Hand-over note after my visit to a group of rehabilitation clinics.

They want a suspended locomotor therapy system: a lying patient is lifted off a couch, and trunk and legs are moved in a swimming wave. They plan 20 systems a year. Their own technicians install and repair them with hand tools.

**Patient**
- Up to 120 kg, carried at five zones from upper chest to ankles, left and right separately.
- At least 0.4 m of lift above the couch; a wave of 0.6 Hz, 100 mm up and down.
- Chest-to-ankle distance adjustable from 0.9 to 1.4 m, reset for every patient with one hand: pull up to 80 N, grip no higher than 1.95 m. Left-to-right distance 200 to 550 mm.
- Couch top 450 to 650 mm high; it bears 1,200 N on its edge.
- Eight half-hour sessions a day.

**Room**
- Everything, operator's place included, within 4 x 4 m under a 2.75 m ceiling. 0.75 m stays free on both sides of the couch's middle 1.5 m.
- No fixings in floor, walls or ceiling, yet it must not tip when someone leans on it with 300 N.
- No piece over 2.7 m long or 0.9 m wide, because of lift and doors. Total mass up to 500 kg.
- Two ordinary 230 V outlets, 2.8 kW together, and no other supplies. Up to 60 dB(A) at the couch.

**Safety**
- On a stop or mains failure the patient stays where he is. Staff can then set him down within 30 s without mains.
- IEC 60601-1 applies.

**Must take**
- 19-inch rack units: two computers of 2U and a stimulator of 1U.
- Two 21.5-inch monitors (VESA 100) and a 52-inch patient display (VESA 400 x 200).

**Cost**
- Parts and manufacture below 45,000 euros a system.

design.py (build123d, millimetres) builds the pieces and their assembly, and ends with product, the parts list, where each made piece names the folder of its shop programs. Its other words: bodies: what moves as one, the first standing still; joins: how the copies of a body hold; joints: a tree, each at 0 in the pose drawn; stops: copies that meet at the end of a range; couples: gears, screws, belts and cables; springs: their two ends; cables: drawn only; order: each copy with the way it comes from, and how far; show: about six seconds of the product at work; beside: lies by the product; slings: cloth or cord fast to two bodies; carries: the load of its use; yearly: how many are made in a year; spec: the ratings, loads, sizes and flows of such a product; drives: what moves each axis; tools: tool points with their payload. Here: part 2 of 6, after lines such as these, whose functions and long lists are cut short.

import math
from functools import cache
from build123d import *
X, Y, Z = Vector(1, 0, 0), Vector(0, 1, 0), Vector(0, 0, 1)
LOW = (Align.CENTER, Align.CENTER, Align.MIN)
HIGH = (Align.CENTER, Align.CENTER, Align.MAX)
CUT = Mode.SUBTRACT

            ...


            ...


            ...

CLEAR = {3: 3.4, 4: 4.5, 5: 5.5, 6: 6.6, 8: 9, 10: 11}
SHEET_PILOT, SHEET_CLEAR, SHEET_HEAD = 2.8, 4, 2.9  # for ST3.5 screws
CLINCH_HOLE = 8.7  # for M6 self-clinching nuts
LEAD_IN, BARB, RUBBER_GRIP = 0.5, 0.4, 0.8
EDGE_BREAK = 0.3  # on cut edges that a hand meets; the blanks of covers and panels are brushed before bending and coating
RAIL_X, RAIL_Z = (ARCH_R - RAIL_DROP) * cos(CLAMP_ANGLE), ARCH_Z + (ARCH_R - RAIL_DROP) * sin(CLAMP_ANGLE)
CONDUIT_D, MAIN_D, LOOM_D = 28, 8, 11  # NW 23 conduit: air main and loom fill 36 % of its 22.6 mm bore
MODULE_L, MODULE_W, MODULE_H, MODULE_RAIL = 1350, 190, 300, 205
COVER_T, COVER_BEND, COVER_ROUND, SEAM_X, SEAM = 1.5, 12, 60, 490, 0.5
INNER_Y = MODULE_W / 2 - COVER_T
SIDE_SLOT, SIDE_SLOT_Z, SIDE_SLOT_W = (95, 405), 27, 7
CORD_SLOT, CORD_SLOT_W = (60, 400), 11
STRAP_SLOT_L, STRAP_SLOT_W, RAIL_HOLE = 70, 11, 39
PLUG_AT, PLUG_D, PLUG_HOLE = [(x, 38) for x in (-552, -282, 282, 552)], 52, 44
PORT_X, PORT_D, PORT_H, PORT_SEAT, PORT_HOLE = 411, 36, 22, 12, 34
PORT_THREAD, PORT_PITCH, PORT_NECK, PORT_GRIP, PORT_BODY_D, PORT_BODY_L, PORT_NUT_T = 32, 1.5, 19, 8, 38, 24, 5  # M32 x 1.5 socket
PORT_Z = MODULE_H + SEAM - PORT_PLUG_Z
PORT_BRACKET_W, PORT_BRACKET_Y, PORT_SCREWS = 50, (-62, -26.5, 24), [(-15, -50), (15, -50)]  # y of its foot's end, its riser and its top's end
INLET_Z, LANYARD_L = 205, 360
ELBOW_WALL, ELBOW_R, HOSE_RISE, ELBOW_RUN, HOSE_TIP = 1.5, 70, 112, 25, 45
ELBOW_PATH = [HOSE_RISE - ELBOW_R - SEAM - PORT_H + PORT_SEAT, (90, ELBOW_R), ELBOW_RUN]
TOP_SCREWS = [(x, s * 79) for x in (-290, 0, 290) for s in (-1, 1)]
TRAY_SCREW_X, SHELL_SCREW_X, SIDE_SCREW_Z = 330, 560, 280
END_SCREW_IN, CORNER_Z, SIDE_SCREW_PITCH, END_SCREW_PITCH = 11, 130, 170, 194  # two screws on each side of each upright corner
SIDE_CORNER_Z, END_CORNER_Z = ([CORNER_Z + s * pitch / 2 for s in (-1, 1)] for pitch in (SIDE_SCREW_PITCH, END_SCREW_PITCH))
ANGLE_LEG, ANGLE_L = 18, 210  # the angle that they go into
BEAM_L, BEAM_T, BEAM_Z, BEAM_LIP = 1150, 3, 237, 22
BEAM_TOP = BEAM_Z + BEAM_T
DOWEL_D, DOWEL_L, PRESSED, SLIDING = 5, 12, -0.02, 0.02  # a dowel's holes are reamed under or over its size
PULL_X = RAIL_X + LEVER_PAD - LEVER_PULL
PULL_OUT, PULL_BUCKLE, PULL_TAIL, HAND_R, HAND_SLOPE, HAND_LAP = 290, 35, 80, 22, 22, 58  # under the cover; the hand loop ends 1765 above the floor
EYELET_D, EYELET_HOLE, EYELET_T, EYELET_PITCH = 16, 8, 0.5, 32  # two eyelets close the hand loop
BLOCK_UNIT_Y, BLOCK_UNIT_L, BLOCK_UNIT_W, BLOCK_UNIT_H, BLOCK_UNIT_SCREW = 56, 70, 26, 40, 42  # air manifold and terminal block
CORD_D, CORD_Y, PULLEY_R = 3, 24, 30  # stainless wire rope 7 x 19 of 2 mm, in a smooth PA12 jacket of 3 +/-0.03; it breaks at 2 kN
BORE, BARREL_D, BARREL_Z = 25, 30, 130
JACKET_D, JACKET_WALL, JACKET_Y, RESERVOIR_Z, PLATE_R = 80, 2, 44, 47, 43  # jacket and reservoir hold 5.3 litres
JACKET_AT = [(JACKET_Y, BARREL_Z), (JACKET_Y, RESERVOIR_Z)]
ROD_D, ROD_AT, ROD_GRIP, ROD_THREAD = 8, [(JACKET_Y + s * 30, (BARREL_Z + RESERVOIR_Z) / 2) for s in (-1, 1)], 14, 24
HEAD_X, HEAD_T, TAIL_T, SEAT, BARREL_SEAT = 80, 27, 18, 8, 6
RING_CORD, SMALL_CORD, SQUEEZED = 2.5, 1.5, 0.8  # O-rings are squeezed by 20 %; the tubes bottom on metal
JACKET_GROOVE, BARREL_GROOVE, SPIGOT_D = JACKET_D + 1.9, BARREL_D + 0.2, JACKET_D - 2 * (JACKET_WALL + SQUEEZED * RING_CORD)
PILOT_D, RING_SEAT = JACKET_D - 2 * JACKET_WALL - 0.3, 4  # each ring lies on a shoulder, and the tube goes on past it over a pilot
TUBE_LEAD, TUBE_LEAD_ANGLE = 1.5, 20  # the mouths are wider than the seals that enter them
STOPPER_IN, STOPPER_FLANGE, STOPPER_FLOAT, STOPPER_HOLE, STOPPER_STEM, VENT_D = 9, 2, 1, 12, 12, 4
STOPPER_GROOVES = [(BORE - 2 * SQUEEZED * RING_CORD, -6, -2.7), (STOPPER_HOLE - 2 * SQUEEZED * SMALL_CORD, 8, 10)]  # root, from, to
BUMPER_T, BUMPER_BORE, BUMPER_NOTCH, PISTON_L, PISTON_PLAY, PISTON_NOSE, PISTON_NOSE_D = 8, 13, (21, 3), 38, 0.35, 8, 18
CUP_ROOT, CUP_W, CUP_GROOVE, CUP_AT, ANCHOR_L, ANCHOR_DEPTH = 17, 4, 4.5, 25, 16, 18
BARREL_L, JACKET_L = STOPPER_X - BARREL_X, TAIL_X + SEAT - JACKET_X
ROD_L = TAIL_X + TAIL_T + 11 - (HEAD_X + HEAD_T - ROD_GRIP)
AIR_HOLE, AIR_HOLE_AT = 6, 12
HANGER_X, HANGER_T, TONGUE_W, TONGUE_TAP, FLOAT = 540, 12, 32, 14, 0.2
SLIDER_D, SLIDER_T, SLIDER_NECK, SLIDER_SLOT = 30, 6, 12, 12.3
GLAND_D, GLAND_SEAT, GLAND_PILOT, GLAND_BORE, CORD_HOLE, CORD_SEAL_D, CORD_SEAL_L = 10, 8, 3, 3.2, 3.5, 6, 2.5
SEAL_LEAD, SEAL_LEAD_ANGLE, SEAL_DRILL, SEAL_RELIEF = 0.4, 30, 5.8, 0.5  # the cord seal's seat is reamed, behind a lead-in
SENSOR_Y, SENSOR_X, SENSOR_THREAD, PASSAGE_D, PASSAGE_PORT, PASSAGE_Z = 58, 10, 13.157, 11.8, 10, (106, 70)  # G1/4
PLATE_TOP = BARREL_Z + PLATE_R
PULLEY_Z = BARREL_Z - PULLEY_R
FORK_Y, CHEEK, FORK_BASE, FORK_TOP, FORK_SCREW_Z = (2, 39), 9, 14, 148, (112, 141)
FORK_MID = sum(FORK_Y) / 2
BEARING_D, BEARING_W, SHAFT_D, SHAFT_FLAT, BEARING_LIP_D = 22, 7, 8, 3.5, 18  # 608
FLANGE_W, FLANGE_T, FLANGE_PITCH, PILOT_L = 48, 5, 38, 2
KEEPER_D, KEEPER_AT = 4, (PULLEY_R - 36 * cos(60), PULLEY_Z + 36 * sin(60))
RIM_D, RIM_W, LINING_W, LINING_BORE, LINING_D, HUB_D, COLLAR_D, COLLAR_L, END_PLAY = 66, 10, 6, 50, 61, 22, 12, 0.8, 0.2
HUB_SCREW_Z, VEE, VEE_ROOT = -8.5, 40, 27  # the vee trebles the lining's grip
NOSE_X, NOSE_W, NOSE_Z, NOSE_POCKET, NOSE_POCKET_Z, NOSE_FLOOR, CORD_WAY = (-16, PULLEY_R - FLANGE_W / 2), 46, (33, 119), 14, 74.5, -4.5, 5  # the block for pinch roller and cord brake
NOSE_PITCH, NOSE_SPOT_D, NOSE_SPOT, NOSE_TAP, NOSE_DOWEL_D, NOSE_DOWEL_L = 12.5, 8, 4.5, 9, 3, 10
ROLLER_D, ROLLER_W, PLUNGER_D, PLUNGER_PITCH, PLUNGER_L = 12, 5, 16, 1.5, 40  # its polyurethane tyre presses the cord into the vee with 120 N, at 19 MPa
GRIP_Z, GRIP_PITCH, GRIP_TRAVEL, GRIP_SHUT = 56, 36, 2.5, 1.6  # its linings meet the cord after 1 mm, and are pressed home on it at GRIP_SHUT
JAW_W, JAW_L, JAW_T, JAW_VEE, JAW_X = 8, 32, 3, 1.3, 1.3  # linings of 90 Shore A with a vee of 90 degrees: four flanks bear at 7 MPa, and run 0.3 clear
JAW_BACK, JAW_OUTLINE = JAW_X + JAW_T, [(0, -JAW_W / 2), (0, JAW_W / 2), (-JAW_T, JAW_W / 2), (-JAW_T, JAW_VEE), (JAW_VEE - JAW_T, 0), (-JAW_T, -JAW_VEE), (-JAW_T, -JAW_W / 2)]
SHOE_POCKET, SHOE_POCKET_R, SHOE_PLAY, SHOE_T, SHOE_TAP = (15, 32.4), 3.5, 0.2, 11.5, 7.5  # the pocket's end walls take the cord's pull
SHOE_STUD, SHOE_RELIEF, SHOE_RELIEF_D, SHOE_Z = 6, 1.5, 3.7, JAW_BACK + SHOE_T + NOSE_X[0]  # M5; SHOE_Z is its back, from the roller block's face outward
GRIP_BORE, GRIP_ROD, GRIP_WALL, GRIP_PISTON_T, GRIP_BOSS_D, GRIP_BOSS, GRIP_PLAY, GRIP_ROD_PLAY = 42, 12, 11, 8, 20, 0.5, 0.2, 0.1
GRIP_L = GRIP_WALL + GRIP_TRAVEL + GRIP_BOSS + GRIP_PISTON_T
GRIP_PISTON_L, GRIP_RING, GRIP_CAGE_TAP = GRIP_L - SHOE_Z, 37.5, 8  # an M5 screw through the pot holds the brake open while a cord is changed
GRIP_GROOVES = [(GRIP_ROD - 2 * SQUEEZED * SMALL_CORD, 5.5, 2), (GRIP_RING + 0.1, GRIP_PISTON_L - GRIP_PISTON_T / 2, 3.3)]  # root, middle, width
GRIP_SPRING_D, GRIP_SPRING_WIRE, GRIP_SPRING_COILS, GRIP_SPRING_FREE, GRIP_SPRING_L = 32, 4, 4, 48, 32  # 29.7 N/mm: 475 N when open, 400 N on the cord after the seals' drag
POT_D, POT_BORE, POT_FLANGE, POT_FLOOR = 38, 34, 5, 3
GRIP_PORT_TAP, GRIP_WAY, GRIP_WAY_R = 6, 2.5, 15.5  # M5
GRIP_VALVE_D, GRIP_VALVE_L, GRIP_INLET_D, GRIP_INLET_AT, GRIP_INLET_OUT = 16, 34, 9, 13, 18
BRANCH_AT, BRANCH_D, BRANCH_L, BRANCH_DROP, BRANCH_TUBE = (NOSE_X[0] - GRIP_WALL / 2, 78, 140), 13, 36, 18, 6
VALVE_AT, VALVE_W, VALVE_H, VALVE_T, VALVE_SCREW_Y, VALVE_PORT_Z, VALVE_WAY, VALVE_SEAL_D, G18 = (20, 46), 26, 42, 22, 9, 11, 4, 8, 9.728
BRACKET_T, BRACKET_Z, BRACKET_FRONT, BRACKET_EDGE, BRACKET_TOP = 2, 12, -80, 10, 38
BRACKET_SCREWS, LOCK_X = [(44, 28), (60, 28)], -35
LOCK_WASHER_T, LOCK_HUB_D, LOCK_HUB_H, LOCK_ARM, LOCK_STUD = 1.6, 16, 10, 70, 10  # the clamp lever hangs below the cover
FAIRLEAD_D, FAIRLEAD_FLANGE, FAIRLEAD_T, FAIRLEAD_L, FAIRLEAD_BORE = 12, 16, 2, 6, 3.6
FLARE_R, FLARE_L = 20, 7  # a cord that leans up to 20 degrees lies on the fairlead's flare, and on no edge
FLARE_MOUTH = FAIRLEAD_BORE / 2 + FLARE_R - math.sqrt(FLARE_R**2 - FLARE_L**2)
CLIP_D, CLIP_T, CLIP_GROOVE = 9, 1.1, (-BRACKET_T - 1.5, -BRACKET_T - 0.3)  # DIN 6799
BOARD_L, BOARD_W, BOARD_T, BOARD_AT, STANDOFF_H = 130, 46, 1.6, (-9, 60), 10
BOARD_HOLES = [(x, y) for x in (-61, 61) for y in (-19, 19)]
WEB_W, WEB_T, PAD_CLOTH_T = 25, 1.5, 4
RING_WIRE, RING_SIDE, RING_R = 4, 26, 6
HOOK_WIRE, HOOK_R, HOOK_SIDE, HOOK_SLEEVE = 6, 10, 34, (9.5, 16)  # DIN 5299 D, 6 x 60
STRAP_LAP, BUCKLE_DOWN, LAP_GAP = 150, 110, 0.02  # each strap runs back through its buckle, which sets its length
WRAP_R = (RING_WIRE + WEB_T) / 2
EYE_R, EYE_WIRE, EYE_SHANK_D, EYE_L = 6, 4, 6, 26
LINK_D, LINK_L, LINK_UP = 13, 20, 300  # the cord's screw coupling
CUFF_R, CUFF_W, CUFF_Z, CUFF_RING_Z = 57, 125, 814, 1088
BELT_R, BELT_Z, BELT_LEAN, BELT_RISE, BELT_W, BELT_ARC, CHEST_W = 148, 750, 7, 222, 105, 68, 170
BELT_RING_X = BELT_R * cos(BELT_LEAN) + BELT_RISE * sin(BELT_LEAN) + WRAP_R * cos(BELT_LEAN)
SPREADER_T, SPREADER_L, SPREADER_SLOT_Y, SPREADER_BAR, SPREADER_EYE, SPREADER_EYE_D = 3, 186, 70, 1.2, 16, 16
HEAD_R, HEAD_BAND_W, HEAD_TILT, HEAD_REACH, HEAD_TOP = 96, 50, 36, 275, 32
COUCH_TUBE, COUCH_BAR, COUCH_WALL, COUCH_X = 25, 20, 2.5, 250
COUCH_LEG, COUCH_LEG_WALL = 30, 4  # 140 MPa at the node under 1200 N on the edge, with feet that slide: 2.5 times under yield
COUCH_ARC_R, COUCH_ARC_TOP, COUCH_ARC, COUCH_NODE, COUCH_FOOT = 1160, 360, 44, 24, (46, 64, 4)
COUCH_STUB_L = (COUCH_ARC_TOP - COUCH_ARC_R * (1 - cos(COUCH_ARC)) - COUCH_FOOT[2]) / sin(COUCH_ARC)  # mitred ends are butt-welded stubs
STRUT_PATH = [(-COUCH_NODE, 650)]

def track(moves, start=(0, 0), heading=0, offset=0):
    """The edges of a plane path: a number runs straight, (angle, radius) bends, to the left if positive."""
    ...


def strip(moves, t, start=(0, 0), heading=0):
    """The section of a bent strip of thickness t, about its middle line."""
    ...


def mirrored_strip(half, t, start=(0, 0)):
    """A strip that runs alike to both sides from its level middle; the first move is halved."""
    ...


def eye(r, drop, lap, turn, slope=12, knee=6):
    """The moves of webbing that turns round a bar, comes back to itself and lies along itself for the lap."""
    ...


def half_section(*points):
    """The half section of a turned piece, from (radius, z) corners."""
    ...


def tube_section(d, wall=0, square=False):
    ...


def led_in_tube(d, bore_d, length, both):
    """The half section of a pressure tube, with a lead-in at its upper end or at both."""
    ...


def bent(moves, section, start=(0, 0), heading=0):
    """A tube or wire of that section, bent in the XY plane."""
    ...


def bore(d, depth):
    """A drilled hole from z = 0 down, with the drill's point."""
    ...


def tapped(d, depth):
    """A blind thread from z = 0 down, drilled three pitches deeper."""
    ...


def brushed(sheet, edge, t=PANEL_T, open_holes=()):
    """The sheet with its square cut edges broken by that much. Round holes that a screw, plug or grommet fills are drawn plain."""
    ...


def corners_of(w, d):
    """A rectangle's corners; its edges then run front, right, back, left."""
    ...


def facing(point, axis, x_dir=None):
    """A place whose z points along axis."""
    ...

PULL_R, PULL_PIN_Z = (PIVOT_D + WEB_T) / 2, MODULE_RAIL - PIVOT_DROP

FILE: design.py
HAND_PATH = eye(HAND_R, 4, HAND_LAP, 1, HAND_SLOPE, 30)
HAND_LAP_Z = (track(HAND_PATH, (0, HAND_R - PULL_PIN_Z - PULL_OUT), -90)[-1] @ 0.5).Y
EYELETS = [facing((PULL_R + (WEB_T + LAP_GAP) / 2, 0, HAND_LAP_Z + s * EYELET_PITCH / 2), X) for s in (1, -1)]


@cache
def make_pull_strap():
    """One band: buckled round the lever's pin, which is at the origin, and closed to a hand loop by two eyelets."""
    top = eye(PULL_R, 4, PULL_PIN_Z + PULL_TAIL - 30, 1)
    start = track(top, (PULL_R, 0), 90)[-1] @ 1
    up = [(-move[0], move[1]) if isinstance(move, tuple) else move for move in top[::-1]]
    with BuildPart() as strap:
        extrude(Plane.XZ * strip([*up, PULL_PIN_Z + PULL_OUT - HAND_R, *HAND_PATH], WEB_T, (start.X, start.Y), 90), WEB_W / 2, both=True)
        with Locations(*EYELETS):
            Hole(EYELET_HOLE / 2)
    return strap.part


@cache
def make_eyelet():
    """As set, through two layers of webbing."""
    r, rim, grip, t = EYELET_HOLE / 2, EYELET_D / 2, WEB_T - 0.1, EYELET_T
    half = [(r, grip), (rim, grip), (rim, grip + t), (r - t, grip + t)]
    with BuildPart() as eyelet:
        revolve(half_section(*half, *[(x, -z) for x, z in half[::-1]]))
    return eyelet.part


# ---------------------------------------------------------------- Module: cover

def cover_section():
    r = COVER_BEND + COVER_T / 2
    return Plane.YZ * mirrored_strip([INNER_Y - COVER_BEND, (90, r), MODULE_H - COVER_T - COVER_BEND], COVER_T, (0, COVER_T / 2))


@cache
def make_cover_tray(edge=EDGE_BREAK):
    """Its tabs shut the notches by which the cover's ends slide off the rails."""
    with BuildPart() as tray:
        extrude(cover_section(), SEAM_X, both=True)
        with Locations(*[(0, s * (INNER_Y + COVER_T / 2), MODULE_RAIL) for s in (-1, 1)]):
            Box(2 * RAIL_X - RAIL_HOLE, COVER_T, RAIL_HOLE - 2 * SEAM)
        with BuildSketch(Plane.XZ):
            for s in (-1, 1):
                with Locations((s * sum(SIDE_SLOT) / 2, SIDE_SLOT_Z)):
                    SlotOverall(SIDE_SLOT[1] - SIDE_SLOT[0], SIDE_SLOT_W)
                with Locations((s * TRAY_SCREW_X, SIDE_SCREW_Z)):
                    Circle(SHEET_CLEAR / 2)
        extrude(amount=MODULE_W, both=True, mode=CUT)
        with BuildSketch():
            with Locations(*[(-s * sum(CORD_SLOT) / 2, s * CORD_Y) for s in (-1, 1)]):
                SlotOverall(CORD_SLOT[1] - CORD_SLOT[0], CORD_SLOT_W)
            with GridLocations(2 * PULL_X, 0, 2, 1):
                RectangleRounded(STRAP_SLOT_W, STRAP_SLOT_L, 3)
        extrude(amount=COVER_T, mode=CUT)
    return brushed(tray.part, edge, COVER_T)


@cache
def make_cover_end(edge=EDGE_BREAK):
    """The tray's end beyond the seam, on the +x side."""
    with BuildPart() as shell:
        extrude(Pos(SEAM_X + SEAM, 0, 0) * cover_section(), MODULE_L / 2 - SEAM_X - SEAM, dir=X)
        with BuildSketch(Plane.XZ):
            with Locations((MODULE_L / 2 - COVER_ROUND, MODULE_H - COVER_ROUND)):
                Rectangle(COVER_ROUND, COVER_ROUND, align=Align.MIN)
                Circle(COVER_ROUND, mode=CUT)
            with Locations((RAIL_X, MODULE_RAIL)):
                Circle(RAIL_HOLE / 2)
                Rectangle(RAIL_X, RAIL_HOLE, align=(Align.MAX, Align.CENTER))
            with Locations((SHELL_SCREW_X, SIDE_SCREW_Z), *[(MODULE_L / 2 - END_SCREW_IN, z) for z in SIDE_CORNER_Z]):
                Circle(SHEET_CLEAR / 2)
        extrude(amount=MODULE_W, both=True, mode=CUT)
    return brushed(shell.part, edge, COVER_T)


END_SCREWS = [facing((sx * MODULE_L / 2, sy * (MODULE_W / 2 - END_SCREW_IN), z), sx * X) for sx in (1, -1) for sy in (1, -1) for z in END_CORNER_Z]


@cache
def make_cover_top(edge=EDGE_BREAK):
    t, half, end = COVER_T, INNER_Y - 0.3, MODULE_L / 2
    with BuildPart() as top:
        extrude(Plane.XZ * mirrored_strip([end - COVER_ROUND, (-90, COVER_ROUND - t / 2), MODULE_H - COVER_ROUND - t - 0.3], t, (0, MODULE_H - t / 2)), half, both=True)
        fillet(top.edges().group_by(Axis.Z)[0].filter_by(Axis.X), COVER_BEND)
        with Locations(*END_SCREWS):
            Cylinder(SHEET_CLEAR / 2, 4 * t, mode=CUT)
        with BuildSketch(Plane.XY.offset(MODULE_H)):
            for places, d in ((PLUG_AT, PLUG_HOLE), ([(-PORT_X, 0), (PORT_X, 0)], PORT_HOLE), (TOP_SCREWS, SHEET_CLEAR)):
                with Locations(*places):
                    Circle(d / 2)
        extrude(amount=-t, mode=CUT)
        with Locations(facing((end, 0, INLET_Z), X)):
            Cylinder(PORT_THREAD / 2 + 0.2, 4 * t, mode=CUT)
    return brushed(top.part, edge, t)


@cache
def make_cover_angle():
    """Joins the top's end to a side; its heel is the z axis, its legs point to -x and -y."""
    t, hole = COVER_T, COVER_T - END_SCREW_IN
    with BuildPart() as angle:
        extrude(strip([ANGLE_LEG - 2 * t, (90, 1.5 * t), ANGLE_LEG - 2 * t], t, (-t / 2, -ANGLE_LEG), 90), ANGLE_L / 2, both=True)
        with Locations(*[facing((hole, 0, z - CORNER_Z), Y) for z in SIDE_CORNER_Z], *[facing((0, hole, z - CORNER_Z), X) for z in END_CORNER_Z]):
            Cylinder(SHEET_PILOT / 2, 4 * t, mode=CUT)
    return angle.part


@cache
def make_port_bracket():
    """Stands on the crossbeam and carries a socket, so that the cover comes off without the lines."""
    t, r, (foot, riser, end) = BEAM_T, 1.5 * BEAM_T, PORT_BRACKET_Y
    with BuildPart() as bracket:
        extrude(Plane.YZ * strip([riser - foot - r, (90, r), PORT_Z - BEAM_TOP - 2 * r, (-90, r), end - riser - r], t, (foot, t / 2)), PORT_BRACKET_W / 2, both=True)
        Hole(PORT_THREAD / 2 + 0.2)
        with Locations(*PORT_SCREWS):
            Hole(SHEET_CLEAR / 2)
    return bracket.part


@cache
def make_port():
    """A keyed socket for loom and air main, which leave its body toward -x; z = 0 is its shoulder."""
    with BuildPart() as port:
        Cylinder(PORT_BODY_D / 2, PORT_BODY_L, align=HIGH)
        Cylinder(PORT_THREAD / 2, PORT_NECK, align=LOW)
        with BuildSketch(Plane.XY.offset(PORT_NECK)):
            Circle(CONDUIT_D / 2)
            with Locations((0, CONDUIT_D / 2)):
                Rectangle(3, 3, mode=CUT)
        extrude(amount=-PORT_GRIP, mode=CUT)
    return port.part


@cache
def make_port_plug():
    """Its coupling ring screws onto the socket, and it takes the conduit; drawn as one body, without its contacts"""
    r, seat, thread, way, floor, c = PORT_D / 2, CONDUIT_D / 2 + 0.05, PORT_THREAD / 2, CONDUIT_D / 2 - 3, PORT_H - PORT_SEAT, LEAD_IN
    with BuildPart() as plug:
        revolve(half_section((thread, 0), (r, 0), (r, PORT_H - 2), (r - 2, PORT_H), (seat + c, PORT_H), (seat, PORT_H - c), (seat, floor), (way, floor), (way, PORT_GRIP), (thread, PORT_GRIP)))
    return plug.part


@cache
def make_port_cap():
    """A domed plug for a spare port; it snaps behind the cover's sheet."""
    r, way = PORT_D / 2, PORT_HOLE / 2 - 1.5
    with BuildPart() as cap:
        add(make_plug(PORT_D, PORT_HOLE, 7))
        revolve(half_section((way, 0), (r, 0), (r, PORT_H - 6), (r - 6, PORT_H), (0, PORT_H), (0, PORT_H - 2), (r - 7, PORT_H - 2), (way, PORT_H - 7)))
    return cap.part


@cache
def make_elbow():
    return bent(ELBOW_PATH, tube_section(CONDUIT_D, ELBOW_WALL))


@cache
def make_plug(head, hole, length, thick=2.5, snaps=True):
    """It snaps behind the cover's sheet, or grips in a bore."""
    r = hole / 2
    wall = [(r + BARB, -COVER_T - 0.1), (r, -COVER_T - 0.1), (r, 0)] if snaps else [(r + RUBBER_GRIP / 2, 1 - length), (r + RUBBER_GRIP / 2, 0)]
    with BuildPart() as plug:
        revolve(half_section((0, 0), (r - 1.5, 0), (r - 1.5, -length), (r - 0.6, -length), *wall, (head / 2, 0), (head / 2, 1), (head / 2 - 1, thick), (0, thick)))
    return plug.part


@cache
def make_coupling():
    with BuildPart() as coupling:
        extrude(tube_section(CONDUIT_D + 4, 2 + RUBBER_GRIP / 2), 14, both=True)
    return coupling.part


@cache
def make_grommet(hole, way, t):
    r, lip = hole / 2, hole / 2 + 1
    with BuildPart() as grommet:
        revolve(half_section((way / 2, -2), (lip, -2), (lip, 0), (r, 0), (r, t), (lip + 1, t), (lip + 1, t + 2), (way / 2, t + 2)))
    return grommet.part


@cache
def make_block_unit():
    """The housing of the air manifold and of the terminal block: the main line at each end, two branches below it."""
    with BuildPart() as unit:
        Box(BLOCK_UNIT_L, BLOCK_UNIT_W, BLOCK_UNIT_H, align=LOW)
        Box(2 * BLOCK_UNIT_SCREW + 12, 14, 3, align=LOW)
        with GridLocations(2 * BLOCK_UNIT_SCREW, 0, 2, 1):
            Hole(SHEET_CLEAR / 2)
        for z, d in ((32, 14), (18, 11)):
            with Locations(facing((0, 0, z), X)):
                Cylinder(d / 2, BLOCK_UNIT_L + 6)
        with Locations(facing((BLOCK_UNIT_L / 2 + 3, 0, 32), X)):
            Cylinder(MAIN_D / 2, 14, align=HIGH, mode=CUT)
    return unit.part


@cache
def make_main_plug():
    """Ends a main line: the blank in the last manifold, and the CAN terminator in the last terminal block."""
    with BuildPart() as plug:
        revolve(half_section((0, -14), (MAIN_D / 2 + 0.02, -14), (MAIN_D / 2 + 0.02, 0), (5.5, 0), (5.5, 16), (0, 16)))
    return plug.part


# ---------------------------------------------------------------- Mechanism

def plate_outline(tongue):
    """The plates that carry jacket and reservoir, seen along the cylinder; the tongue hangs under the crossbeam."""
    left, right = JACKET_Y - PLATE_R, JACKET_Y + PLATE_R
    with BuildSketch() as outline:
        with Locations((JACKET_Y, (BARREL_Z + RESERVOIR_Z) / 2)):
            SlotCenterToCenter(BARREL_Z - RESERVOIR_Z, 2 * PLATE_R, rotation=90)
        if tongue:
            Polygon((left, BARREL_Z), (right, BARREL_Z), (right, PLATE_TOP), (left + TONGUE_W, PLATE_TOP), (left + TONGUE_W, BEAM_Z - FLOAT), (left, BEAM_Z - FLOAT), align=None)
            fillet(outline.vertices().filter_by_position(Axis.Y, PLATE_TOP - 1, PLATE_TOP + 1), 10)
            fillet(outline.vertices().group_by(Axis.Y)[-1], 2)
    return outline.sketch


def ring_grooves(inner):
    """Each takes a tube's end, and inside it the O-ring that seals on the tube's bore."""
    with BuildSketch() as grooves:
        with Locations(*JACKET_AT):
            Circle(JACKET_GROOVE / 2)
            Circle(inner / 2, mode=CUT)
    return grooves.sketch


RING_STEPS = [(SPIGOT_D, RING_SEAT), (PILOT_D, SEAT)]  # inner diameter and depth
HEAD_FRONT_TAPS = [(5, 10, [(FORK_MID, z) for z in FORK_SCREW_Z]), (4, 10, [(VALVE_AT[0] + s * VALVE_SCREW_Y, VALVE_AT[1]) for s in (-1, 1)] + BRACKET_SCREWS)]
SENSOR_DEPTH, PASSAGE_DEPTH = 13, PLATE_TOP - PASSAGE_Z[1] + PASSAGE_PORT / 2 + 1


@cache
def make_cylinder_head():
    """x = 0 is the face toward the pulley."""
    with BuildPart() as head:
        extrude(Plane.YZ * plate_outline(True), HEAD_T, dir=X)
        for inner, depth in RING_STEPS:
            extrude(Plane.YZ.offset(HEAD_T) * ring_grooves(inner), depth, dir=-X, mode=CUT)
        with Locations(facing((0, CORD_Y, BARREL_Z), X)):
            add(make_gland_way(), mode=CUT)
        with Locations(*[facing((HEAD_T, y, z), X) for y, z in ROD_AT]):
            add(tapped(ROD_D, ROD_GRIP + 1), mode=CUT)
        for d, depth, places in HEAD_FRONT_TAPS:
            with Locations(*[facing((0, y, z), -X) for y, z in places]):
                add(tapped(d, depth), mode=CUT)
        with Locations(facing((0, *VALVE_AT), X)):
            Hole(VALVE_WAY / 2)
            Cylinder(VALVE_SEAL_D / 2, SQUEEZED * SMALL_CORD, align=LOW, mode=CUT)
        with Locations((SENSOR_X, SENSOR_Y, PLATE_TOP)):  # the passage between jacket and reservoir, shut by the pressure sensor
            add(bore(PASSAGE_D, PASSAGE_DEPTH), mode=CUT)
            Cylinder(SENSOR_THREAD / 2, SENSOR_DEPTH, align=HIGH, mode=CUT)
        with Locations(*[facing((HEAD_T, SENSOR_Y, z), X) for z in PASSAGE_Z]):
            add(bore(PASSAGE_PORT, HEAD_T - SENSOR_X), mode=CUT)
        with Locations((HEAD_T / 2, CORD_Y, BEAM_Z - FLOAT)):
            add(tapped(6, TONGUE_TAP), mode=CUT)
    return head.part


def make_gland_way():
    """The room for gland, cord seal, cord and barrel along the head's axis."""
    seat, gland, seal, floor, c = BARREL_GROOVE / 2, GLAND_D / 2, GLAND_SEAT + CORD_SEAL_L, HEAD_T - BARREL_SEAT, LEAD_IN
    r, drilled = CORD_SEAL_D / 2, SEAL_DRILL / 2
    with BuildPart() as way:
        revolve(half_section((0, 0), (gland + c, 0), (gland, c), (gland, GLAND_SEAT), (r + SEAL_LEAD, GLAND_SEAT), (r, GLAND_SEAT + SEAL_LEAD / tan(SEAL_LEAD_ANGLE)), (r, seal), (drilled, seal),
                             (drilled, seal + SEAL_RELIEF), (CORD_HOLE / 2, seal + SEAL_RELIEF), (CORD_HOLE / 2, floor), (seat, floor), (seat, HEAD_T), (0, HEAD_T)))
    return way.part


@cache
def make_tail_cap():
    with BuildPart() as cap:
        extrude(Plane.YZ * plate_outline(False), TAIL_T, dir=X)
        for inner, depth in RING_STEPS:
            extrude(Plane.YZ * ring_grooves(inner), depth, dir=X, mode=CUT)
        with Locations(*[facing((0, y, z), X) for y, z in ROD_AT]):
            Hole(CLEAR[ROD_D] / 2)
        with Locations(facing((0, CORD_Y, BARREL_Z), X)):
            Hole(STOPPER_HOLE / 2)
            Cone(STOPPER_HOLE / 2 + LEAD_IN, STOPPER_HOLE / 2, LEAD_IN, align=LOW, mode=CUT)
    return cap.part


@cache
def make_stopper():
    """Shuts the barrel's tail against the jacket and vents it through the tail cap; z = 0 is the barrel's end."""
    r, stem, tip, c = BORE / 2 - 0.15, STOPPER_HOLE / 2 - 0.05, STOPPER_FLANGE + STOPPER_STEM, LEAD_IN
    with BuildPart() as stopper:
        revolve(half_section((VENT_D / 2, -STOPPER_IN), (r - c, -STOPPER_IN), (r, c - STOPPER_IN), (r, 0), (BARREL_D / 2, 0), (BARREL_D / 2, STOPPER_FLANGE), (stem, STOPPER_FLANGE), (stem, tip - c), (stem - c, tip), (VENT_D / 2, tip)))
        for root, low, high in STOPPER_GROOVES:
            revolve(half_section((root / 2, low), (BORE, low), (BORE, high), (root / 2, high)), mode=CUT)
    return stopper.part


HANGER_BORE, HANGER_ROD_HOLE = JACKET_D + 0.4, ROD_D + 0.2


@cache
def make_tail_hanger():
    with BuildPart() as hanger:
        extrude(Plane.YZ * plate_outline(True), HANGER_T / 2, both=True)
        for places, d in ((JACKET_AT, HANGER_BORE), (ROD_AT, HANGER_ROD_HOLE)):
            with Locations(*[facing((0, y, z), X) for y, z in places]):
                Hole(d / 2)
        with Locations(*[facing((-HANGER_T / 2, y, z), X) for y, z in JACKET_AT]):
            Cone(HANGER_BORE / 2 + LEAD_IN, HANGER_BORE / 2, LEAD_IN, align=LOW, mode=CUT)
        with Locations((0, CORD_Y, BEAM_Z - FLOAT)):
            add(tapped(6, TONGUE_TAP), mode=CUT)
        with Locations(facing((0, *ROD_AT[1]), Y)):
            Cylinder(2.5, PLATE_R, align=LOW, mode=CUT)
    return hanger.part


@cache
def make_barrel():
    with BuildPart() as barrel:
        revolve(led_in_tube(BARREL_D, BORE, BARREL_L, False))
        with Locations(facing((0, 0, AIR_HOLE_AT), X)):
            Hole(AIR_HOLE / 2)
    return barrel.part


@cache
def make_jacket():
    with BuildPart() as jacket:
        revolve(led_in_tube(JACKET_D, JACKET_D - 2 * JACKET_WALL, JACKET_L, True))
    return jacket.part


@cache
def make_tie_rod():
    with BuildPart() as rod:
        Cylinder(ROD_D / 2, ROD_L, align=LOW)
        chamfer(rod.edges().filter_by(GeomType.CIRCLE), LEAD_IN)
    return rod.part


@cache
def make_piston():
    r, nose, root, c = (BORE - PISTON_PLAY) / 2, PISTON_NOSE_D / 2, CUP_ROOT / 2, LEAD_IN
    with BuildPart() as piston:
        revolve(half_section((0, 0), (nose - c, 0), (nose, c), (nose, PISTON_NOSE), (r, PISTON_NOSE + 2), (r, CUP_AT), (root, CUP_AT), (root, CUP_AT + CUP_GROOVE), (r, CUP_AT + CUP_GROOVE), (r, PISTON_L - c), (r - c, PISTON_L), (0, PISTON_L)))
        with Locations(facing((0, 0, 0), -Z)):
            add(tapped(8, ANCHOR_DEPTH), mode=CUT)
    return piston.part


@cache
def make_piston_cup():
    root, r = CUP_ROOT / 2, BORE / 2
    with BuildPart() as cup:
        revolve(half_section((root, 0.3), (root + 1, 0.3), (root + 2, 2), (r - 0.6, 0.3), (r + 0.4, 0.3), (r - 0.2, CUP_W), (root, CUP_W)))
    return cup.part


@cache
def make_cord_anchor():
    with BuildPart() as anchor:
        revolve(half_section((0, ANCHOR_L), (0, ANCHOR_L - 2), (CORD_D / 2, ANCHOR_L - 2), (CORD_D / 2, -4), (3, -4), (3, -3), (4, -3), (4, ANCHOR_L)))
        with BuildSketch():
            RegularPolygon(5, 6, major_radius=False)
            Circle(CORD_D / 2, mode=CUT)
        extrude(amount=-3)
    return anchor.part


@cache
def make_bumper():
    """The notches let the air reach the whole piston while it rests here."""
    with BuildPart() as bumper:
        with BuildSketch():
            Circle((BORE + RUBBER_GRIP) / 2)
            Circle(BUMPER_BORE / 2, mode=CUT)
            SlotOverall(*BUMPER_NOTCH, mode=CUT)
        extrude(amount=BUMPER_T)
    return bumper.part


@cache
def make_gland():
    """Guides the cord, backs its seal and centres the fork, which shuts it in."""
    r, way, c = GLAND_D / 2 - 0.02, GLAND_BORE / 2, LEAD_IN
    with BuildPart() as gland:
        revolve(half_section((way, -GLAND_PILOT), (r - c, -GLAND_PILOT), (r, c - GLAND_PILOT), (r, GLAND_SEAT - c), (r - c, GLAND_SEAT), (way, GLAND_SEAT)))
    return gland.part


@cache
def make_cord_seal():
    """A U of PTFE with a spring in it, open toward the air."""
    way, r, back = CORD_D / 2, CORD_SEAL_D / 2, CORD_SEAL_L - 0.3
    with BuildPart() as seal:
        revolve(half_section((way, 0), (r, 0), (r, back), (r - 0.4, back), (r - 0.4, 0.8), (way + 0.4, 0.8), (way + 0.4, back), (way, back)))
    return seal.part


def fork_outline():
    """Seen from the side, about the pulley's axis."""
    front, back, top = -FLANGE_W / 2, HEAD_X - PULLEY_R, FORK_TOP - PULLEY_Z
    with BuildSketch() as outline:
        Polygon((front, front), (back, front), (back, top), (back - FORK_BASE - 6, top), (front, KEEPER_AT[1] - PULLEY_Z + 5), align=None)
        fillet(outline.vertices().filter_by_position(Axis.X, front - 1, back - 1), 4)
    return outline.sketch


FORK_W = FORK_Y[1] - FORK_Y[0]
FLANGE_HOLES = [(sx * FLANGE_PITCH / 2, sy * FLANGE_PITCH / 2) for sx in (-1, 1) for sy in (-1, 1)]
FORK_SPOT_D, FORK_SPOT, FORK_PILOT_D = 10, 4, GLAND_D + 0.1
NOSE_SCREWS, NOSE_DOWELS = ([(FORK_MID + s * (FORK_W - CHEEK) / 2, PULLEY_Z + s * hand * NOSE_PITCH) for s in (-1, 1)] for hand in (-1, 1))
GRIP = facing((NOSE_X[0], CORD_Y, GRIP_Z), -X, Y)  # the cord brake's axis, from the roller block's face outward
GRIP_SCREWS = corners_of(GRIP_PITCH, GRIP_PITCH)
GRIP_PORT = facing((NOSE_W / 2, 0, GRIP_WALL / 2), X, -Y)

@cache
def make_fork():
    """The pulley's axis is y; y = 0 is the motor's face."""
    back, slot = HEAD_X - PULLEY_R, FORK_W - 2 * CHEEK
    with BuildPart() as fork:
        extrude(Plane.XZ * fork_outline(), FORK_W, dir=-Y)
        with Locations((back - FORK_BASE, -FORK_W / 2, 0)):
            Box(2 * back, slot, 2 * FORK_TOP, align=(Align.MAX, Align.CENTER, Align.CENTER), mode=CUT)
        with Locations(facing((0, 0, 0), Y)):
            CounterBoreHole(BEARING_LIP_D / 2, BEARING_D / 2, FORK_W - CHEEK + BEARING_W)
        chamfer(fork.edges().filter_by(lambda e: e.geom_type == GeomType.CIRCLE and e.is_closed).sort_by(Axis.Y)[-1], LEAD_IN)
        with Locations(*[facing((x, 0, z), Y) for x, z in FLANGE_HOLES]):
            Cylinder(2, CHEEK, align=HIGH, mode=CUT)
        with Locations(facing((KEEPER_AT[0] - PULLEY_R, 0, KEEPER_AT[1] - PULLEY_Z), Y)):
            Hole(KEEPER_D / 2 - 0.01)
        with Locations(*[facing((back - FORK_BASE, -FORK_W / 2, z - PULLEY_Z), -X) for z in FORK_SCREW_Z]):
            Cylinder(FORK_SPOT_D / 2, FORK_SPOT, align=HIGH, mode=CUT)
            Cylinder(CLEAR[5] / 2, FORK_BASE, align=HIGH, mode=CUT)
        with Locations(facing((back, CORD_Y - FORK_Y[1], PULLEY_R), X)):
            Cylinder(FORK_PILOT_D / 2, GLAND_PILOT, align=HIGH, mode=CUT)
            Cylinder(CORD_HOLE / 2, FORK_BASE, align=HIGH, mode=CUT)
        for places, hole in ((NOSE_SCREWS, tapped(4, NOSE_TAP)), (NOSE_DOWELS, bore(NOSE_DOWEL_D + PRESSED, NOSE_DOWEL_L / 2 + 1))):
            with Locations(*[facing((-FLANGE_W / 2, y - FORK_Y[1], z - PULLEY_Z), -X) for y, z in places]):
                add(hole, mode=CUT)
    return fork.part


def nose_outline():
    with BuildSketch() as outline:
        with Locations((CORD_Y, sum(NOSE_Z) / 2)):
            RectangleRounded(NOSE_W, NOSE_Z[1] - NOSE_Z[0], 2)
    return outline.sketch


def shoe_outline(play=0):
    """Of the shoe's pocket, or with its play of the shoe; seen along the brake's axis."""
    with BuildSketch() as outline:
        RectangleRounded(*(size - play for size in SHOE_POCKET), SHOE_POCKET_R - play / 2)
    return outline.sketch


@cache
def make_roller_block():
    """Screwed to the fork's front. It holds the pinch roller, and in a pocket the cord brake's fixed lining and its shoe."""
    front, back = NOSE_X
    with BuildPart() as block:
        extrude(Plane.YZ.offset(front) * nose_outline(), back - front, dir=X)
        with BuildSketch(Plane.YZ.offset(NOSE_FLOOR)):
            with Locations((CORD_Y, NOSE_POCKET_Z)):
                SlotOverall(NOSE_Z[1], NOSE_POCKET, rotation=90, align=(Align.MIN, Align.CENTER))
        extrude(amount=back - NOSE_FLOOR, mode=CUT)
        with Locations((0, CORD_Y, 0)):
            Cylinder(CORD_WAY / 2, PULLEY_Z, align=LOW, mode=CUT)
        extrude(GRIP * shoe_outline(), JAW_BACK - front, dir=X, mode=CUT)
        with Locations(facing((front, CORD_Y, PULLEY_Z), X)):
            Hole(PLUNGER_D / 2)
        with Locations(*[facing((front, y, z), -X) for y, z in NOSE_SCREWS]):
            CounterBoreHole(CLEAR[4] / 2, NOSE_SPOT_D / 2, NOSE_SPOT)
        with Locations(*[GRIP * Pos(x, y) for x, y in GRIP_SCREWS]):
            Hole(2)
        with Locations(*[facing((back, y, z), X) for y, z in NOSE_DOWELS]):
            add(bore(NOSE_DOWEL_D + SLIDING, NOSE_DOWEL_L / 2 + 1), mode=CUT)
    return block.part


@cache
def make_roller_plunger():
    """The origin is its roller's middle, whose axis is y; drawn pushed back by the cord, without its spring."""
    with BuildPart() as plunger:
        revolve(half_section((0, -PLUNGER_L), (PLUNGER_D / 2, -PLUNGER_L), (PLUNGER_D / 2, 1), (6.5, 1), (6.5, 3), (0, 3)))
        Box(2 * PLUNGER_D, ROLLER_W + 0.2, ROLLER_D + 1, mode=CUT)
        Cylinder(1.5, ROLLER_D, rotation=(90, 0, 0))
    return plunger.part


@cache
def make_pinch_roller():
    with BuildPart() as roller:
        extrude(Plane.XZ * tube_section(ROLLER_D, ROLLER_D / 2 - 1.53), ROLLER_W / 2, both=True)
    return roller.part


def grip_outline():
    with BuildSketch() as outline:
        RectangleRounded(NOSE_W, NOSE_W, 2)
    return outline.sketch


@cache
def make_grip_cylinder():
    """z = 0 is its face on the roller block; the air comes in under the piston and lifts it."""
    r, rod, mouth = GRIP_BORE / 2, GRIP_ROD / 2, TUBE_LEAD * tan(SEAL_LEAD_ANGLE)
    with BuildPart() as cylinder:
        extrude(grip_outline(), GRIP_L)
        revolve(half_section((0, 0), (rod, 0), (rod, GRIP_WALL - TUBE_LEAD), (rod + mouth, GRIP_WALL), (r, GRIP_WALL), (r, GRIP_L - TUBE_LEAD), (r + mouth, GRIP_L), (0, GRIP_L)), mode=CUT)
        with Locations(*GRIP_SCREWS):
            Hole(CLEAR[4] / 2)
        with Locations(GRIP_PORT):
            add(tapped(5, GRIP_PORT_TAP), mode=CUT)
        with Locations((GRIP_WAY_R, 0, GRIP_WALL)):
            add(bore(GRIP_WAY, GRIP_WALL / 2), mode=CUT)
    return cylinder.part


@cache
def make_grip_piston():
    """z = 0 is the shoulder that bears on the shoe. The boss stops it short of the cylinder's floor, which leaves the air its way."""
    r, rod, boss, root, c = (GRIP_BORE - GRIP_PLAY) / 2, (GRIP_ROD - GRIP_ROD_PLAY) / 2, GRIP_BOSS_D / 2, SHOE_RELIEF_D / 2, LEAD_IN
    head = GRIP_PISTON_L - GRIP_PISTON_T
    with BuildPart() as piston:
        revolve(half_section((0, -SHOE_STUD), (2.5 - c, -SHOE_STUD), (2.5, c - SHOE_STUD), (2.5, -SHOE_RELIEF), (root, -SHOE_RELIEF), (root, 0), (rod - c, 0), (rod, c), (rod, head - GRIP_BOSS),
                             (boss, head - GRIP_BOSS), (boss, head), (r - c, head), (r, head + c), (r, GRIP_PISTON_L), (0, GRIP_PISTON_L)))
        for d, z, w in GRIP_GROOVES:
            revolve(half_section((d / 2, z - w / 2), (GRIP_BORE, z - w / 2), (GRIP_BORE, z + w / 2), (d / 2, z + w / 2)), mode=CUT)
        with Locations((0, 0, GRIP_PISTON_L)):
            add(tapped(5, GRIP_CAGE_TAP), mode=CUT)
    return piston.part


@cache
def make_grip_shoe():
    """z = 0 is its back."""
    with BuildPart() as shoe:
        extrude(shoe_outline(SHOE_PLAY), -SHOE_T)
        add(tapped(5, SHOE_TAP), mode=CUT)
    return shoe.part


@cache
def make_grip_lining():
    """x = 0 is its glued back, and the cord runs along z."""
    with BuildPart() as lining:
        with BuildSketch():
            Polygon(*JAW_OUTLINE, align=None)
        extrude(amount=JAW_L / 2, both=True)
    return lining.part


@cache
def make_grip_spring():
    with BuildPart() as spring:
        extrude(tube_section(GRIP_SPRING_D, GRIP_SPRING_WIRE), GRIP_SPRING_L)
    return spring.part


@cache
def make_spring_pot():
    """Seats and guides the spring, and stops the lifted piston; the hole in its floor vents it."""
    with BuildPart() as pot:
        extrude(grip_outline(), POT_FLANGE)
        Cylinder(POT_D / 2, GRIP_SPRING_L + POT_FLOOR, align=LOW)
        Cylinder(POT_BORE / 2, GRIP_SPRING_L, align=LOW, mode=CUT)
        Cone(POT_BORE / 2 + LEAD_IN, POT_BORE / 2, LEAD_IN, align=LOW, mode=CUT)
        Hole(CLEAR[5] / 2)
        with Locations(*GRIP_SCREWS):
            Hole(CLEAR[4] / 2)
    return pot.part


@cache
def make_grip_valve():
    """Its banjo swivels to the tube, which comes in along x; it vents through its coil."""
    with BuildPart() as valve:
        add(make_fitting(5, 4.5, 14, 12, GRIP_VALVE_L, 2))
        with Locations((0, 0, GRIP_VALVE_L)):
            Cylinder(GRIP_VALVE_D / 2, GRIP_VALVE_L - 7, align=HIGH)
        with Locations(facing((0, 0, GRIP_INLET_AT), X)):
            Cylinder(GRIP_INLET_D / 2, GRIP_INLET_OUT, align=LOW)
    return valve.part


@cache
def make_branch_fitting():
    """The 6 mm tube runs through it along x; a 4 mm tube leaves downward."""
    with BuildPart() as branch:
        Cylinder(BRANCH_D / 2, BRANCH_L, rotation=(0, 90, 0))
        Cylinder(5, BRANCH_DROP, align=HIGH)
        Cylinder(BRANCH_TUBE / 2, BRANCH_L, rotation=(0, 90, 0), mode=CUT)
    return branch.part


@cache
def make_line_valve(d, length, tube):
    """A push-in valve that sits in its tube, along z; the tube is drawn right through it"""
    r, neck, way, end = d / 2, tube / 2 + 2.5, tube / 2, length / 2
    half = [(r, end - 8), (neck, end - 6), (neck, end), (way, end)]
    with BuildPart() as valve:
        revolve(half_section(*half, *[(x, -z) for x, z in half[::-1]]))
    return valve.part


@cache
def make_lock_lever():
    """z = 0 is the face of its hub; its arm points to -y."""
    with BuildPart() as lever:
        Cylinder(LOCK_HUB_D / 2, LOCK_HUB_H, align=LOW)
        Cylinder(3, LOCK_STUD, align=HIGH)
        with BuildSketch(Plane.XY.offset(LOCK_HUB_H)):
            with Locations((0, -LOCK_ARM / 2)):
                SlotOverall(LOCK_ARM, 12, rotation=90)
        extrude(amount=-5)
    return lever.part


def pulley_blank():
    """z = 0 is the cord's plane; the hub points to the middle of the module."""
    low, high = FORK_Y[0] + CHEEK + END_PLAY - CORD_Y, FORK_Y[1] - CHEEK - END_PLAY - CORD_Y
    way, collar, hub, rim, root = SHAFT_D / 2 + 0.01, COLLAR_D / 2, HUB_D / 2, RIM_D / 2, LINING_BORE / 2
    with BuildPart() as pulley:
        revolve(half_section((way, low), (collar, low), (collar, low + COLLAR_L), (hub, low + COLLAR_L), (hub, -RIM_W / 2), (rim, -RIM_W / 2), (rim, -LINING_W / 2), (root, -LINING_W / 2),
                             (root, LINING_W / 2), (rim, LINING_W / 2), (rim, RIM_W / 2), (collar, RIM_W / 2), (collar, high), (way + LEAD_IN, high), (way, high - LEAD_IN)))
    return pulley.part


@cache
def make_pulley():
    with BuildPart() as pulley:
        add(pulley_blank())
        with Locations(facing((0, 0, HUB_SCREW_Z), -X)):
            Cylinder(2, HUB_D, align=LOW, mode=CUT)
    return pulley.part


@cache
def make_pulley_lining():
    with BuildPart() as lining:
        with BuildSketch(Plane.XZ):
            with Locations((LINING_BORE / 2, 0)):
                Rectangle((LINING_D - LINING_BORE) / 2, LINING_W, align=(Align.MIN, Align.CENTER))
            apex = PULLEY_R - CORD_D / 2 / sin(VEE / 2)
            Polygon(*[(r, s * (r - apex) * tan(VEE / 2)) for r, s in ((VEE_ROOT, -1), (RIM_D / 2, -1), (RIM_D / 2, 1), (VEE_ROOT, 1))], align=None, mode=CUT)
        revolve()
    return lining.part


@cache
def make_gearmotor():
    """Pilot, flange, 42 mm planetary gearhead, flat motor and encoder."""
    with BuildPart() as case:
        revolve(half_section((9, -PILOT_L), (BEARING_D / 2 - 0.02, -PILOT_L), (BEARING_D / 2 - 0.02, 0), (21, 0), (21, 22), (19, 22), (19, 23), (22.5, 23), (22.5, 43), (21.5, 44), (16, 44), (16, 51), (15, 52),
                             (0, 52), (0, 10), (SHAFT_D / 2 + 0.03, 10), (SHAFT_D / 2 + 0.03, 0), (9, 0)))
        with BuildSketch():
            RectangleRounded(FLANGE_W, FLANGE_W, 4)
            Circle(10, mode=CUT)
            with Locations(*FLANGE_HOLES):
                Circle(CLEAR[4] / 2, mode=CUT)
        extrude(amount=FLANGE_T)
    return case.part


@cache
def make_motor_shaft():
    tip = CHEEK - BEARING_W - FORK_W
    with BuildPart() as shaft:
        revolve(half_section((0, tip), (SHAFT_D / 2 - LEAD_IN, tip), (SHAFT_D / 2, tip + LEAD_IN), (SHAFT_D / 2, 9.9), (0, 9.9)))
        with Locations((-SHAFT_FLAT, 0, CORD_Y - FORK_Y[1] + HUB_SCREW_Z)):
            Box(2, SHAFT_D, 7, align=(Align.MAX, Align.CENTER, Align.CENTER), mode=CUT)
    return shaft.part


@cache
def make_valve():
    """x = 0 is its face on the head; two coils, and inlet and exhaust toward +y."""
    with BuildPart() as valve:
        Box(VALVE_T, VALVE_W, VALVE_H, align=(Align.MAX, Align.CENTER, Align.CENTER))
        with Locations(*[facing((-VALVE_T, 0, s * VALVE_PORT_Z), -X) for s in (-1, 1)]):
            Cylinder(9, 30, align=LOW)
        with Locations(*[facing((0, s * VALVE_SCREW_Y, 0), X) for s in (-1, 1)]):
            Cylinder(CLEAR[4] / 2, VALVE_T, align=HIGH, mode=CUT)
        with Locations(*[facing((-VALVE_T / 2, VALVE_W / 2, s * VALVE_PORT_Z), Y) for s in (-1, 1)]):
            Cylinder(G18 / 2, 8, align=HIGH, mode=CUT)
        with Locations(facing((0, 0, 0), X)):
            Cylinder(VALVE_WAY / 2, 8, align=HIGH, mode=CUT)
    return valve.part


@cache
def make_fitting(thread, thread_l, flats, body, length, way):
    """A screw-in air part: thread below z = 0, hexagon, round body."""
    with BuildPart() as fitting:
        Cylinder(thread / 2, thread_l, align=HIGH)
        with BuildSketch():
            RegularPolygon(flats / 2, 6, major_radius=False)
        extrude(amount=6)
        Cylinder(body / 2, length, align=LOW)
        Cylinder(way / 2, thread_l, align=HIGH, mode=CUT)
    return fitting.part


@cache
def make_guide_bracket():
    t, rise = BRACKET_T, BRACKET_TOP - BRACKET_Z - 2 * BRACKET_T
    back, side = HEAD_X - 2 * t, INNER_Y - 2 * t
    flange = [(90, 1.5 * t), rise]
    with BuildPart() as bracket:
        with BuildSketch(Plane.XY.offset(BRACKET_Z)) as floor:
            Polygon((BRACKET_FRONT, BRACKET_EDGE + 22), (BRACKET_FRONT + 36, BRACKET_EDGE), (back - 50, BRACKET_EDGE), (back - 20, BRACKET_SCREWS[0][0] - 8), (back, BRACKET_SCREWS[0][0] - 8),
                    (back, BRACKET_SCREWS[1][0] + 8), (back - 14, side - 3), (LOCK_X + 21, side - 3), (LOCK_X + 21, side), (BRACKET_FRONT, side), align=None)
            with Locations((0, CORD_Y)):
                Circle(FAIRLEAD_D / 2, mode=CUT)
            with Locations(BOARD_AT):
                with Locations(*BOARD_HOLES):
                    Circle(2.1, mode=CUT)
        extrude(amount=t)
        extrude(Plane.XZ.offset(8 - BRACKET_SCREWS[0][0]) * strip(flange, t, (back, BRACKET_Z + t / 2)), BRACKET_SCREWS[1][0] - BRACKET_SCREWS[0][0] + 16, dir=Y)
        extrude(Plane.YZ.offset(BRACKET_FRONT) * strip(flange, t, (side, BRACKET_Z + t / 2)), LOCK_X + 21 - BRACKET_FRONT, dir=X)
        with Locations(*[facing((HEAD_X, y, z), X) for y, z in BRACKET_SCREWS]):
            Cylinder(CLEAR[4] / 2, 4 * t, mode=CUT)
        with Locations(facing((LOCK_X, INNER_Y, SIDE_SLOT_Z), Y)):
            Cylinder(CLINCH_HOLE / 2, 4 * t, mode=CUT)
    return bracket.part


@cache
def make_fairlead():
    r, flange, way, (low, high) = FAIRLEAD_D / 2 - 0.1, FAIRLEAD_FLANGE / 2, FAIRLEAD_BORE / 2, CLIP_GROOVE
    mouth, throat = (FLARE_MOUTH, -FAIRLEAD_L), (way, FLARE_L - FAIRLEAD_L)
    with BuildPart() as fairlead:
        with BuildSketch(Plane.XZ):
            with BuildLine():
                Polyline(mouth, (r - LEAD_IN, -FAIRLEAD_L), (r, LEAD_IN - FAIRLEAD_L), (r, low), (CLIP_D / 2, low), (CLIP_D / 2, high), (r, high),
                         (r, 0), (flange, 0), (flange, FAIRLEAD_T), (way, FAIRLEAD_T), throat)
                TangentArc(throat, mouth, tangent=(0, -1))
            make_face()
        revolve()
    return fairlead.part


@cache
def make_slider():
    r, neck, way, low = SLIDER_D / 2, SLIDER_NECK / 2, CLEAR[6] / 2, -BEAM_T - FLOAT
    with BuildPart() as slider:
        revolve(half_section((way, low), (neck - LEAD_IN, low), (neck, low + LEAD_IN), (neck, 0), (r, 0), (r, SLIDER_T - 1), (r - 1, SLIDER_T), (way, SLIDER_T)))
    return slider.part


@cache
def make_axis_board():
    with BuildPart() as board:
        with BuildSketch():
            Rectangle(BOARD_L, BOARD_W)
            with Locations(*BOARD_HOLES):
                Circle(1.6, mode=CUT)
        extrude(amount=BOARD_T)
    return board.part


# ---------------------------------------------------------------- Slings

@cache
def make_sling_ring():
    """Its bar lies along x through the origin, its apex toward +y."""
    corner = (120, RING_R)
    return bent([RING_SIDE, corner] * 3, tube_section(RING_WIRE), (-RING_SIDE / 2, 0))


@cache
def make_snap_hook():
    """The origin is the middle of its lowest wire."""
    return bent([(-180, HOOK_R), HOOK_SIDE, (-180, HOOK_R)], tube_section(HOOK_WIRE), (HOOK_R, HOOK_R), -90)


@cache
def make_hook_gate():
    """It catches in the hook's nose and bears its share; the sleeve is screwed down to lock it."""
    r, (sleeve, long) = HOOK_WIRE / 2, HOOK_SLEEVE
    with BuildPart() as gate:
        with Locations(facing((HOOK_R, HOOK_R, 0), Y)):
            Cylinder(r, HOOK_SIDE, align=LOW)
            Cylinder(sleeve / 2, long, align=LOW)
    return gate.part


@cache
def make_cord_eye():
    """The origin is the middle of its eye; the cord is swaged into the shank."""
    with BuildPart() as eye:
        Torus(EYE_R, EYE_WIRE / 2, rotation=(0, 90, 0))
        revolve(half_section((0, EYE_R), (1, EYE_R), (EYE_SHANK_D / 2, EYE_R + 3), (EYE_SHANK_D / 2, EYE_L), (CORD_D / 2, EYE_L), (CORD_D / 2, EYE_R + 3), (0, EYE_R + 3)))
    return eye.part


@cache
def make_cord_link():
    """Joins the hook's short cord to the piston's; unscrewed, it leaves a bare end that passes seal and fairlead."""
    with BuildPart() as link:
        extrude(tube_section(LINK_D, (LINK_D - CORD_D) / 2), LINK_L / 2, both=True)
        chamfer(link.edges().filter_by(GeomType.CIRCLE).sort_by(SortBy.RADIUS)[-2:], 1)
    return link.part


@cache
def make_buckle():
    """Two layers of webbing run through it along z; they are drawn straight, not woven round its middle bar"""
    bite = WEB_T - 0.2
    with BuildPart() as buckle:
        with GridLocations(0, WEB_W + 4, 1, 2):
            Box(7, 3, 24)
        for s, z in ((1, -10.5), (1, 10.5), (-1, 0)):
            with Locations((s * (3.5 + bite) / 2, 0, z)):
                Box(3.5 - bite, WEB_W + 4, 3)
    return buckle.part


@cache
def make_spreader():
    half, top = SPREADER_L / 2, SPREADER_EYE + SPREADER_EYE_D / 2 + 6
    with BuildPart() as spreader:
        with BuildSketch() as outline:
            Polygon((-half, -6), (half, -6), (half, 13), (0, top + 0.5), (-half, 13), align=None)
            fillet(outline.vertices(), 5)
            with Locations((0, SPREADER_EYE)):
                Circle(SPREADER_EYE_D / 2, mode=CUT)
            with Locations(*[(s * SPREADER_SLOT_Y, SPREADER_BAR + 2.5) for s in (-1, 1)]):
                SlotCenterToCenter(WEB_W, 5, mode=CUT)
        extrude(amount=SPREADER_T / 2, both=True)
    return spreader.part


def band(half, t, width, start=(0, 0)):
    """Cloth that hangs in the XZ plane."""
    with BuildPart() as cloth:
        extrude(Plane.XZ * mirrored_strip(half, t, start), width / 2, both=True)
    return cloth.part


@cache
def make_cuff():
    return band([(85, CUFF_R), 5], PAD_CLOTH_T, CUFF_W, (0, -CUFF_R))


CUFF_WRAP, CUFF_RISE = CUFF_R + (PAD_CLOTH_T + WEB_T) / 2, CUFF_RING_Z - CUFF_Z
CUFF_LEAN, CUFF_LAP_LEAN = (math.degrees(math.asin((CUFF_WRAP + lap - WRAP_R) / CUFF_RISE)) for lap in (0, WEB_T + LAP_GAP))


@cache
def make_cuff_strap():
    """A belt that runs under the cuff and over the ring; its two ends lie on each other in the buckle."""
    a, b = CUFF_LEAN, CUFF_LAP_LEAN
    inner = CUFF_RISE * cos(b) - BUCKLE_DOWN / 2
    start = (inner * sin(b) - CUFF_WRAP * cos(b), inner * cos(b) + CUFF_WRAP * sin(b))
    with BuildPart() as strap:
        extrude(Plane.XZ * strip([inner, (180 + a + b, CUFF_WRAP), CUFF_RISE * cos(a), (180 - a - b, WRAP_R), STRAP_LAP + 20], WEB_T, start, 270 - b), WEB_W / 2, both=True)
    return strap.part


@cache
def make_sling_strap():
    return band([(90 - BELT_LEAN, BELT_R), BELT_RISE, *eye(WRAP_R, 8, STRAP_LAP, -1)], WEB_T, WEB_W)


@cache
def make_belt_pad(width=BELT_W):
    gap = (PAD_CLOTH_T + WEB_T) / 2
    return band([(BELT_ARC, BELT_R - gap), 8], PAD_CLOTH_T, width, (0, gap))


@cache
def make_chest_pad():
    return make_belt_pad(CHEST_W)


@cache
def make_head_strap():
    """From the spreaders past the head band and round under the face; the origin is the band's middle."""
    r, lap, knee = HEAD_R + (PAD_CLOTH_T + WEB_T) / 2, 30, 20
    lean = math.degrees(math.atan(tan(BELT_LEAN) * cos(HEAD_TILT)))
    top_x = BELT_RING_X - WRAP_R - HEAD_TOP * tan(BELT_LEAN) - WEB_T - 0.3
    across, up = top_x - r - lap / 2 * sin(lean), HEAD_REACH - HEAD_BAND_W / 2 - lap / 2 * cos(lean)
    slope = math.degrees(math.atan2(across, up - 6))
    slant = (across - knee * (1 + cos(lean) - 2 * cos(slope))) / sin(slope)
    return band([(90, r), HEAD_BAND_W, (-slope, knee), slant, (slope - lean, knee), lap], WEB_T, WEB_W, (0, -r - HEAD_BAND_W / 2))


@cache
def make_head_band():
    with BuildPart() as ring:
        extrude(mirrored_strip([4, (176, HEAD_R)], PAD_CLOTH_T, (0, -HEAD_R)), HEAD_BAND_W / 2, both=True)
    return ring.part


@cache
def make_brow_strap():
    r = HEAD_R + (PAD_CLOTH_T + WEB_T) / 2
    return band([(90, r), HEAD_BAND_W + WEB_T], WEB_T, WEB_W, (0, -r - HEAD_BAND_W / 2 - WEB_T))


# ---------------------------------------------------------------- Couch

def square_bar(size, length, mitre=(0, 0), high=None, wall=COUCH_WALL):
    """Square or oblong tube along z about the origin; a mitre moves its end by tan x along the axis."""
    with BuildPart() as bar:
        with BuildSketch():
            RectangleRounded(size, high or size, 2 * wall)
            RectangleRounded(size - 2 * wall, (high or size) - 2 * wall, wall, mode=CUT)
        extrude(amount=length / 2 + size, both=True)
        for s, angle in zip((-1, 1), mitre):
            split(bisect_by=Plane((0, 0, s * length / 2), z_dir=(-s * tan(angle), 0, s)), keep=Keep.BOTTOM)
    return bar.part


COUCH_ARC_START = (-COUCH_ARC_R * sin(COUCH_ARC), COUCH_ARC_R * (cos(COUCH_ARC) - 1))
COUCH_NODE_Y, COUCH_NODE_Z = COUCH_ARC_R * sin(COUCH_NODE), COUCH_ARC_TOP - COUCH_ARC_R * (1 - cos(COUCH_NODE))
COUCH_CROSS_L, COUCH_TIE_L = 2 * COUCH_X - COUCH_LEG, 2 * COUCH_NODE_Y - COUCH_BAR


@cache
def make_couch_arc():
    return bent([(-2 * COUCH_ARC, COUCH_ARC_R)], tube_section(COUCH_LEG, COUCH_LEG_WALL, True), COUCH_ARC_START, COUCH_ARC)


@cache
def make_couch_stub():
    return square_bar(COUCH_LEG, COUCH_STUB_L, (0, 90 - COUCH_ARC), wall=COUCH_LEG_WALL)


@cache
def make_couch_foot():
    with BuildPart() as foot:
        with BuildSketch():
            RectangleRounded(*COUCH_FOOT[:2], 5)
            Circle(2.5, mode=CUT)  # vents the leg
        extrude(amount=COUCH_FOOT[2])
    return foot.part


@cache
def make_couch_strut():
    return bent(STRUT_PATH, tube_section(COUCH_BAR, COUCH_WALL, True))


@cache
def make_couch_cross_bar():
    return square_bar(COUCH_BAR, COUCH_CROSS_L)


@cache
def make_couch_tie():
    return square_bar(COUCH_BAR, COUCH_TIE_L)
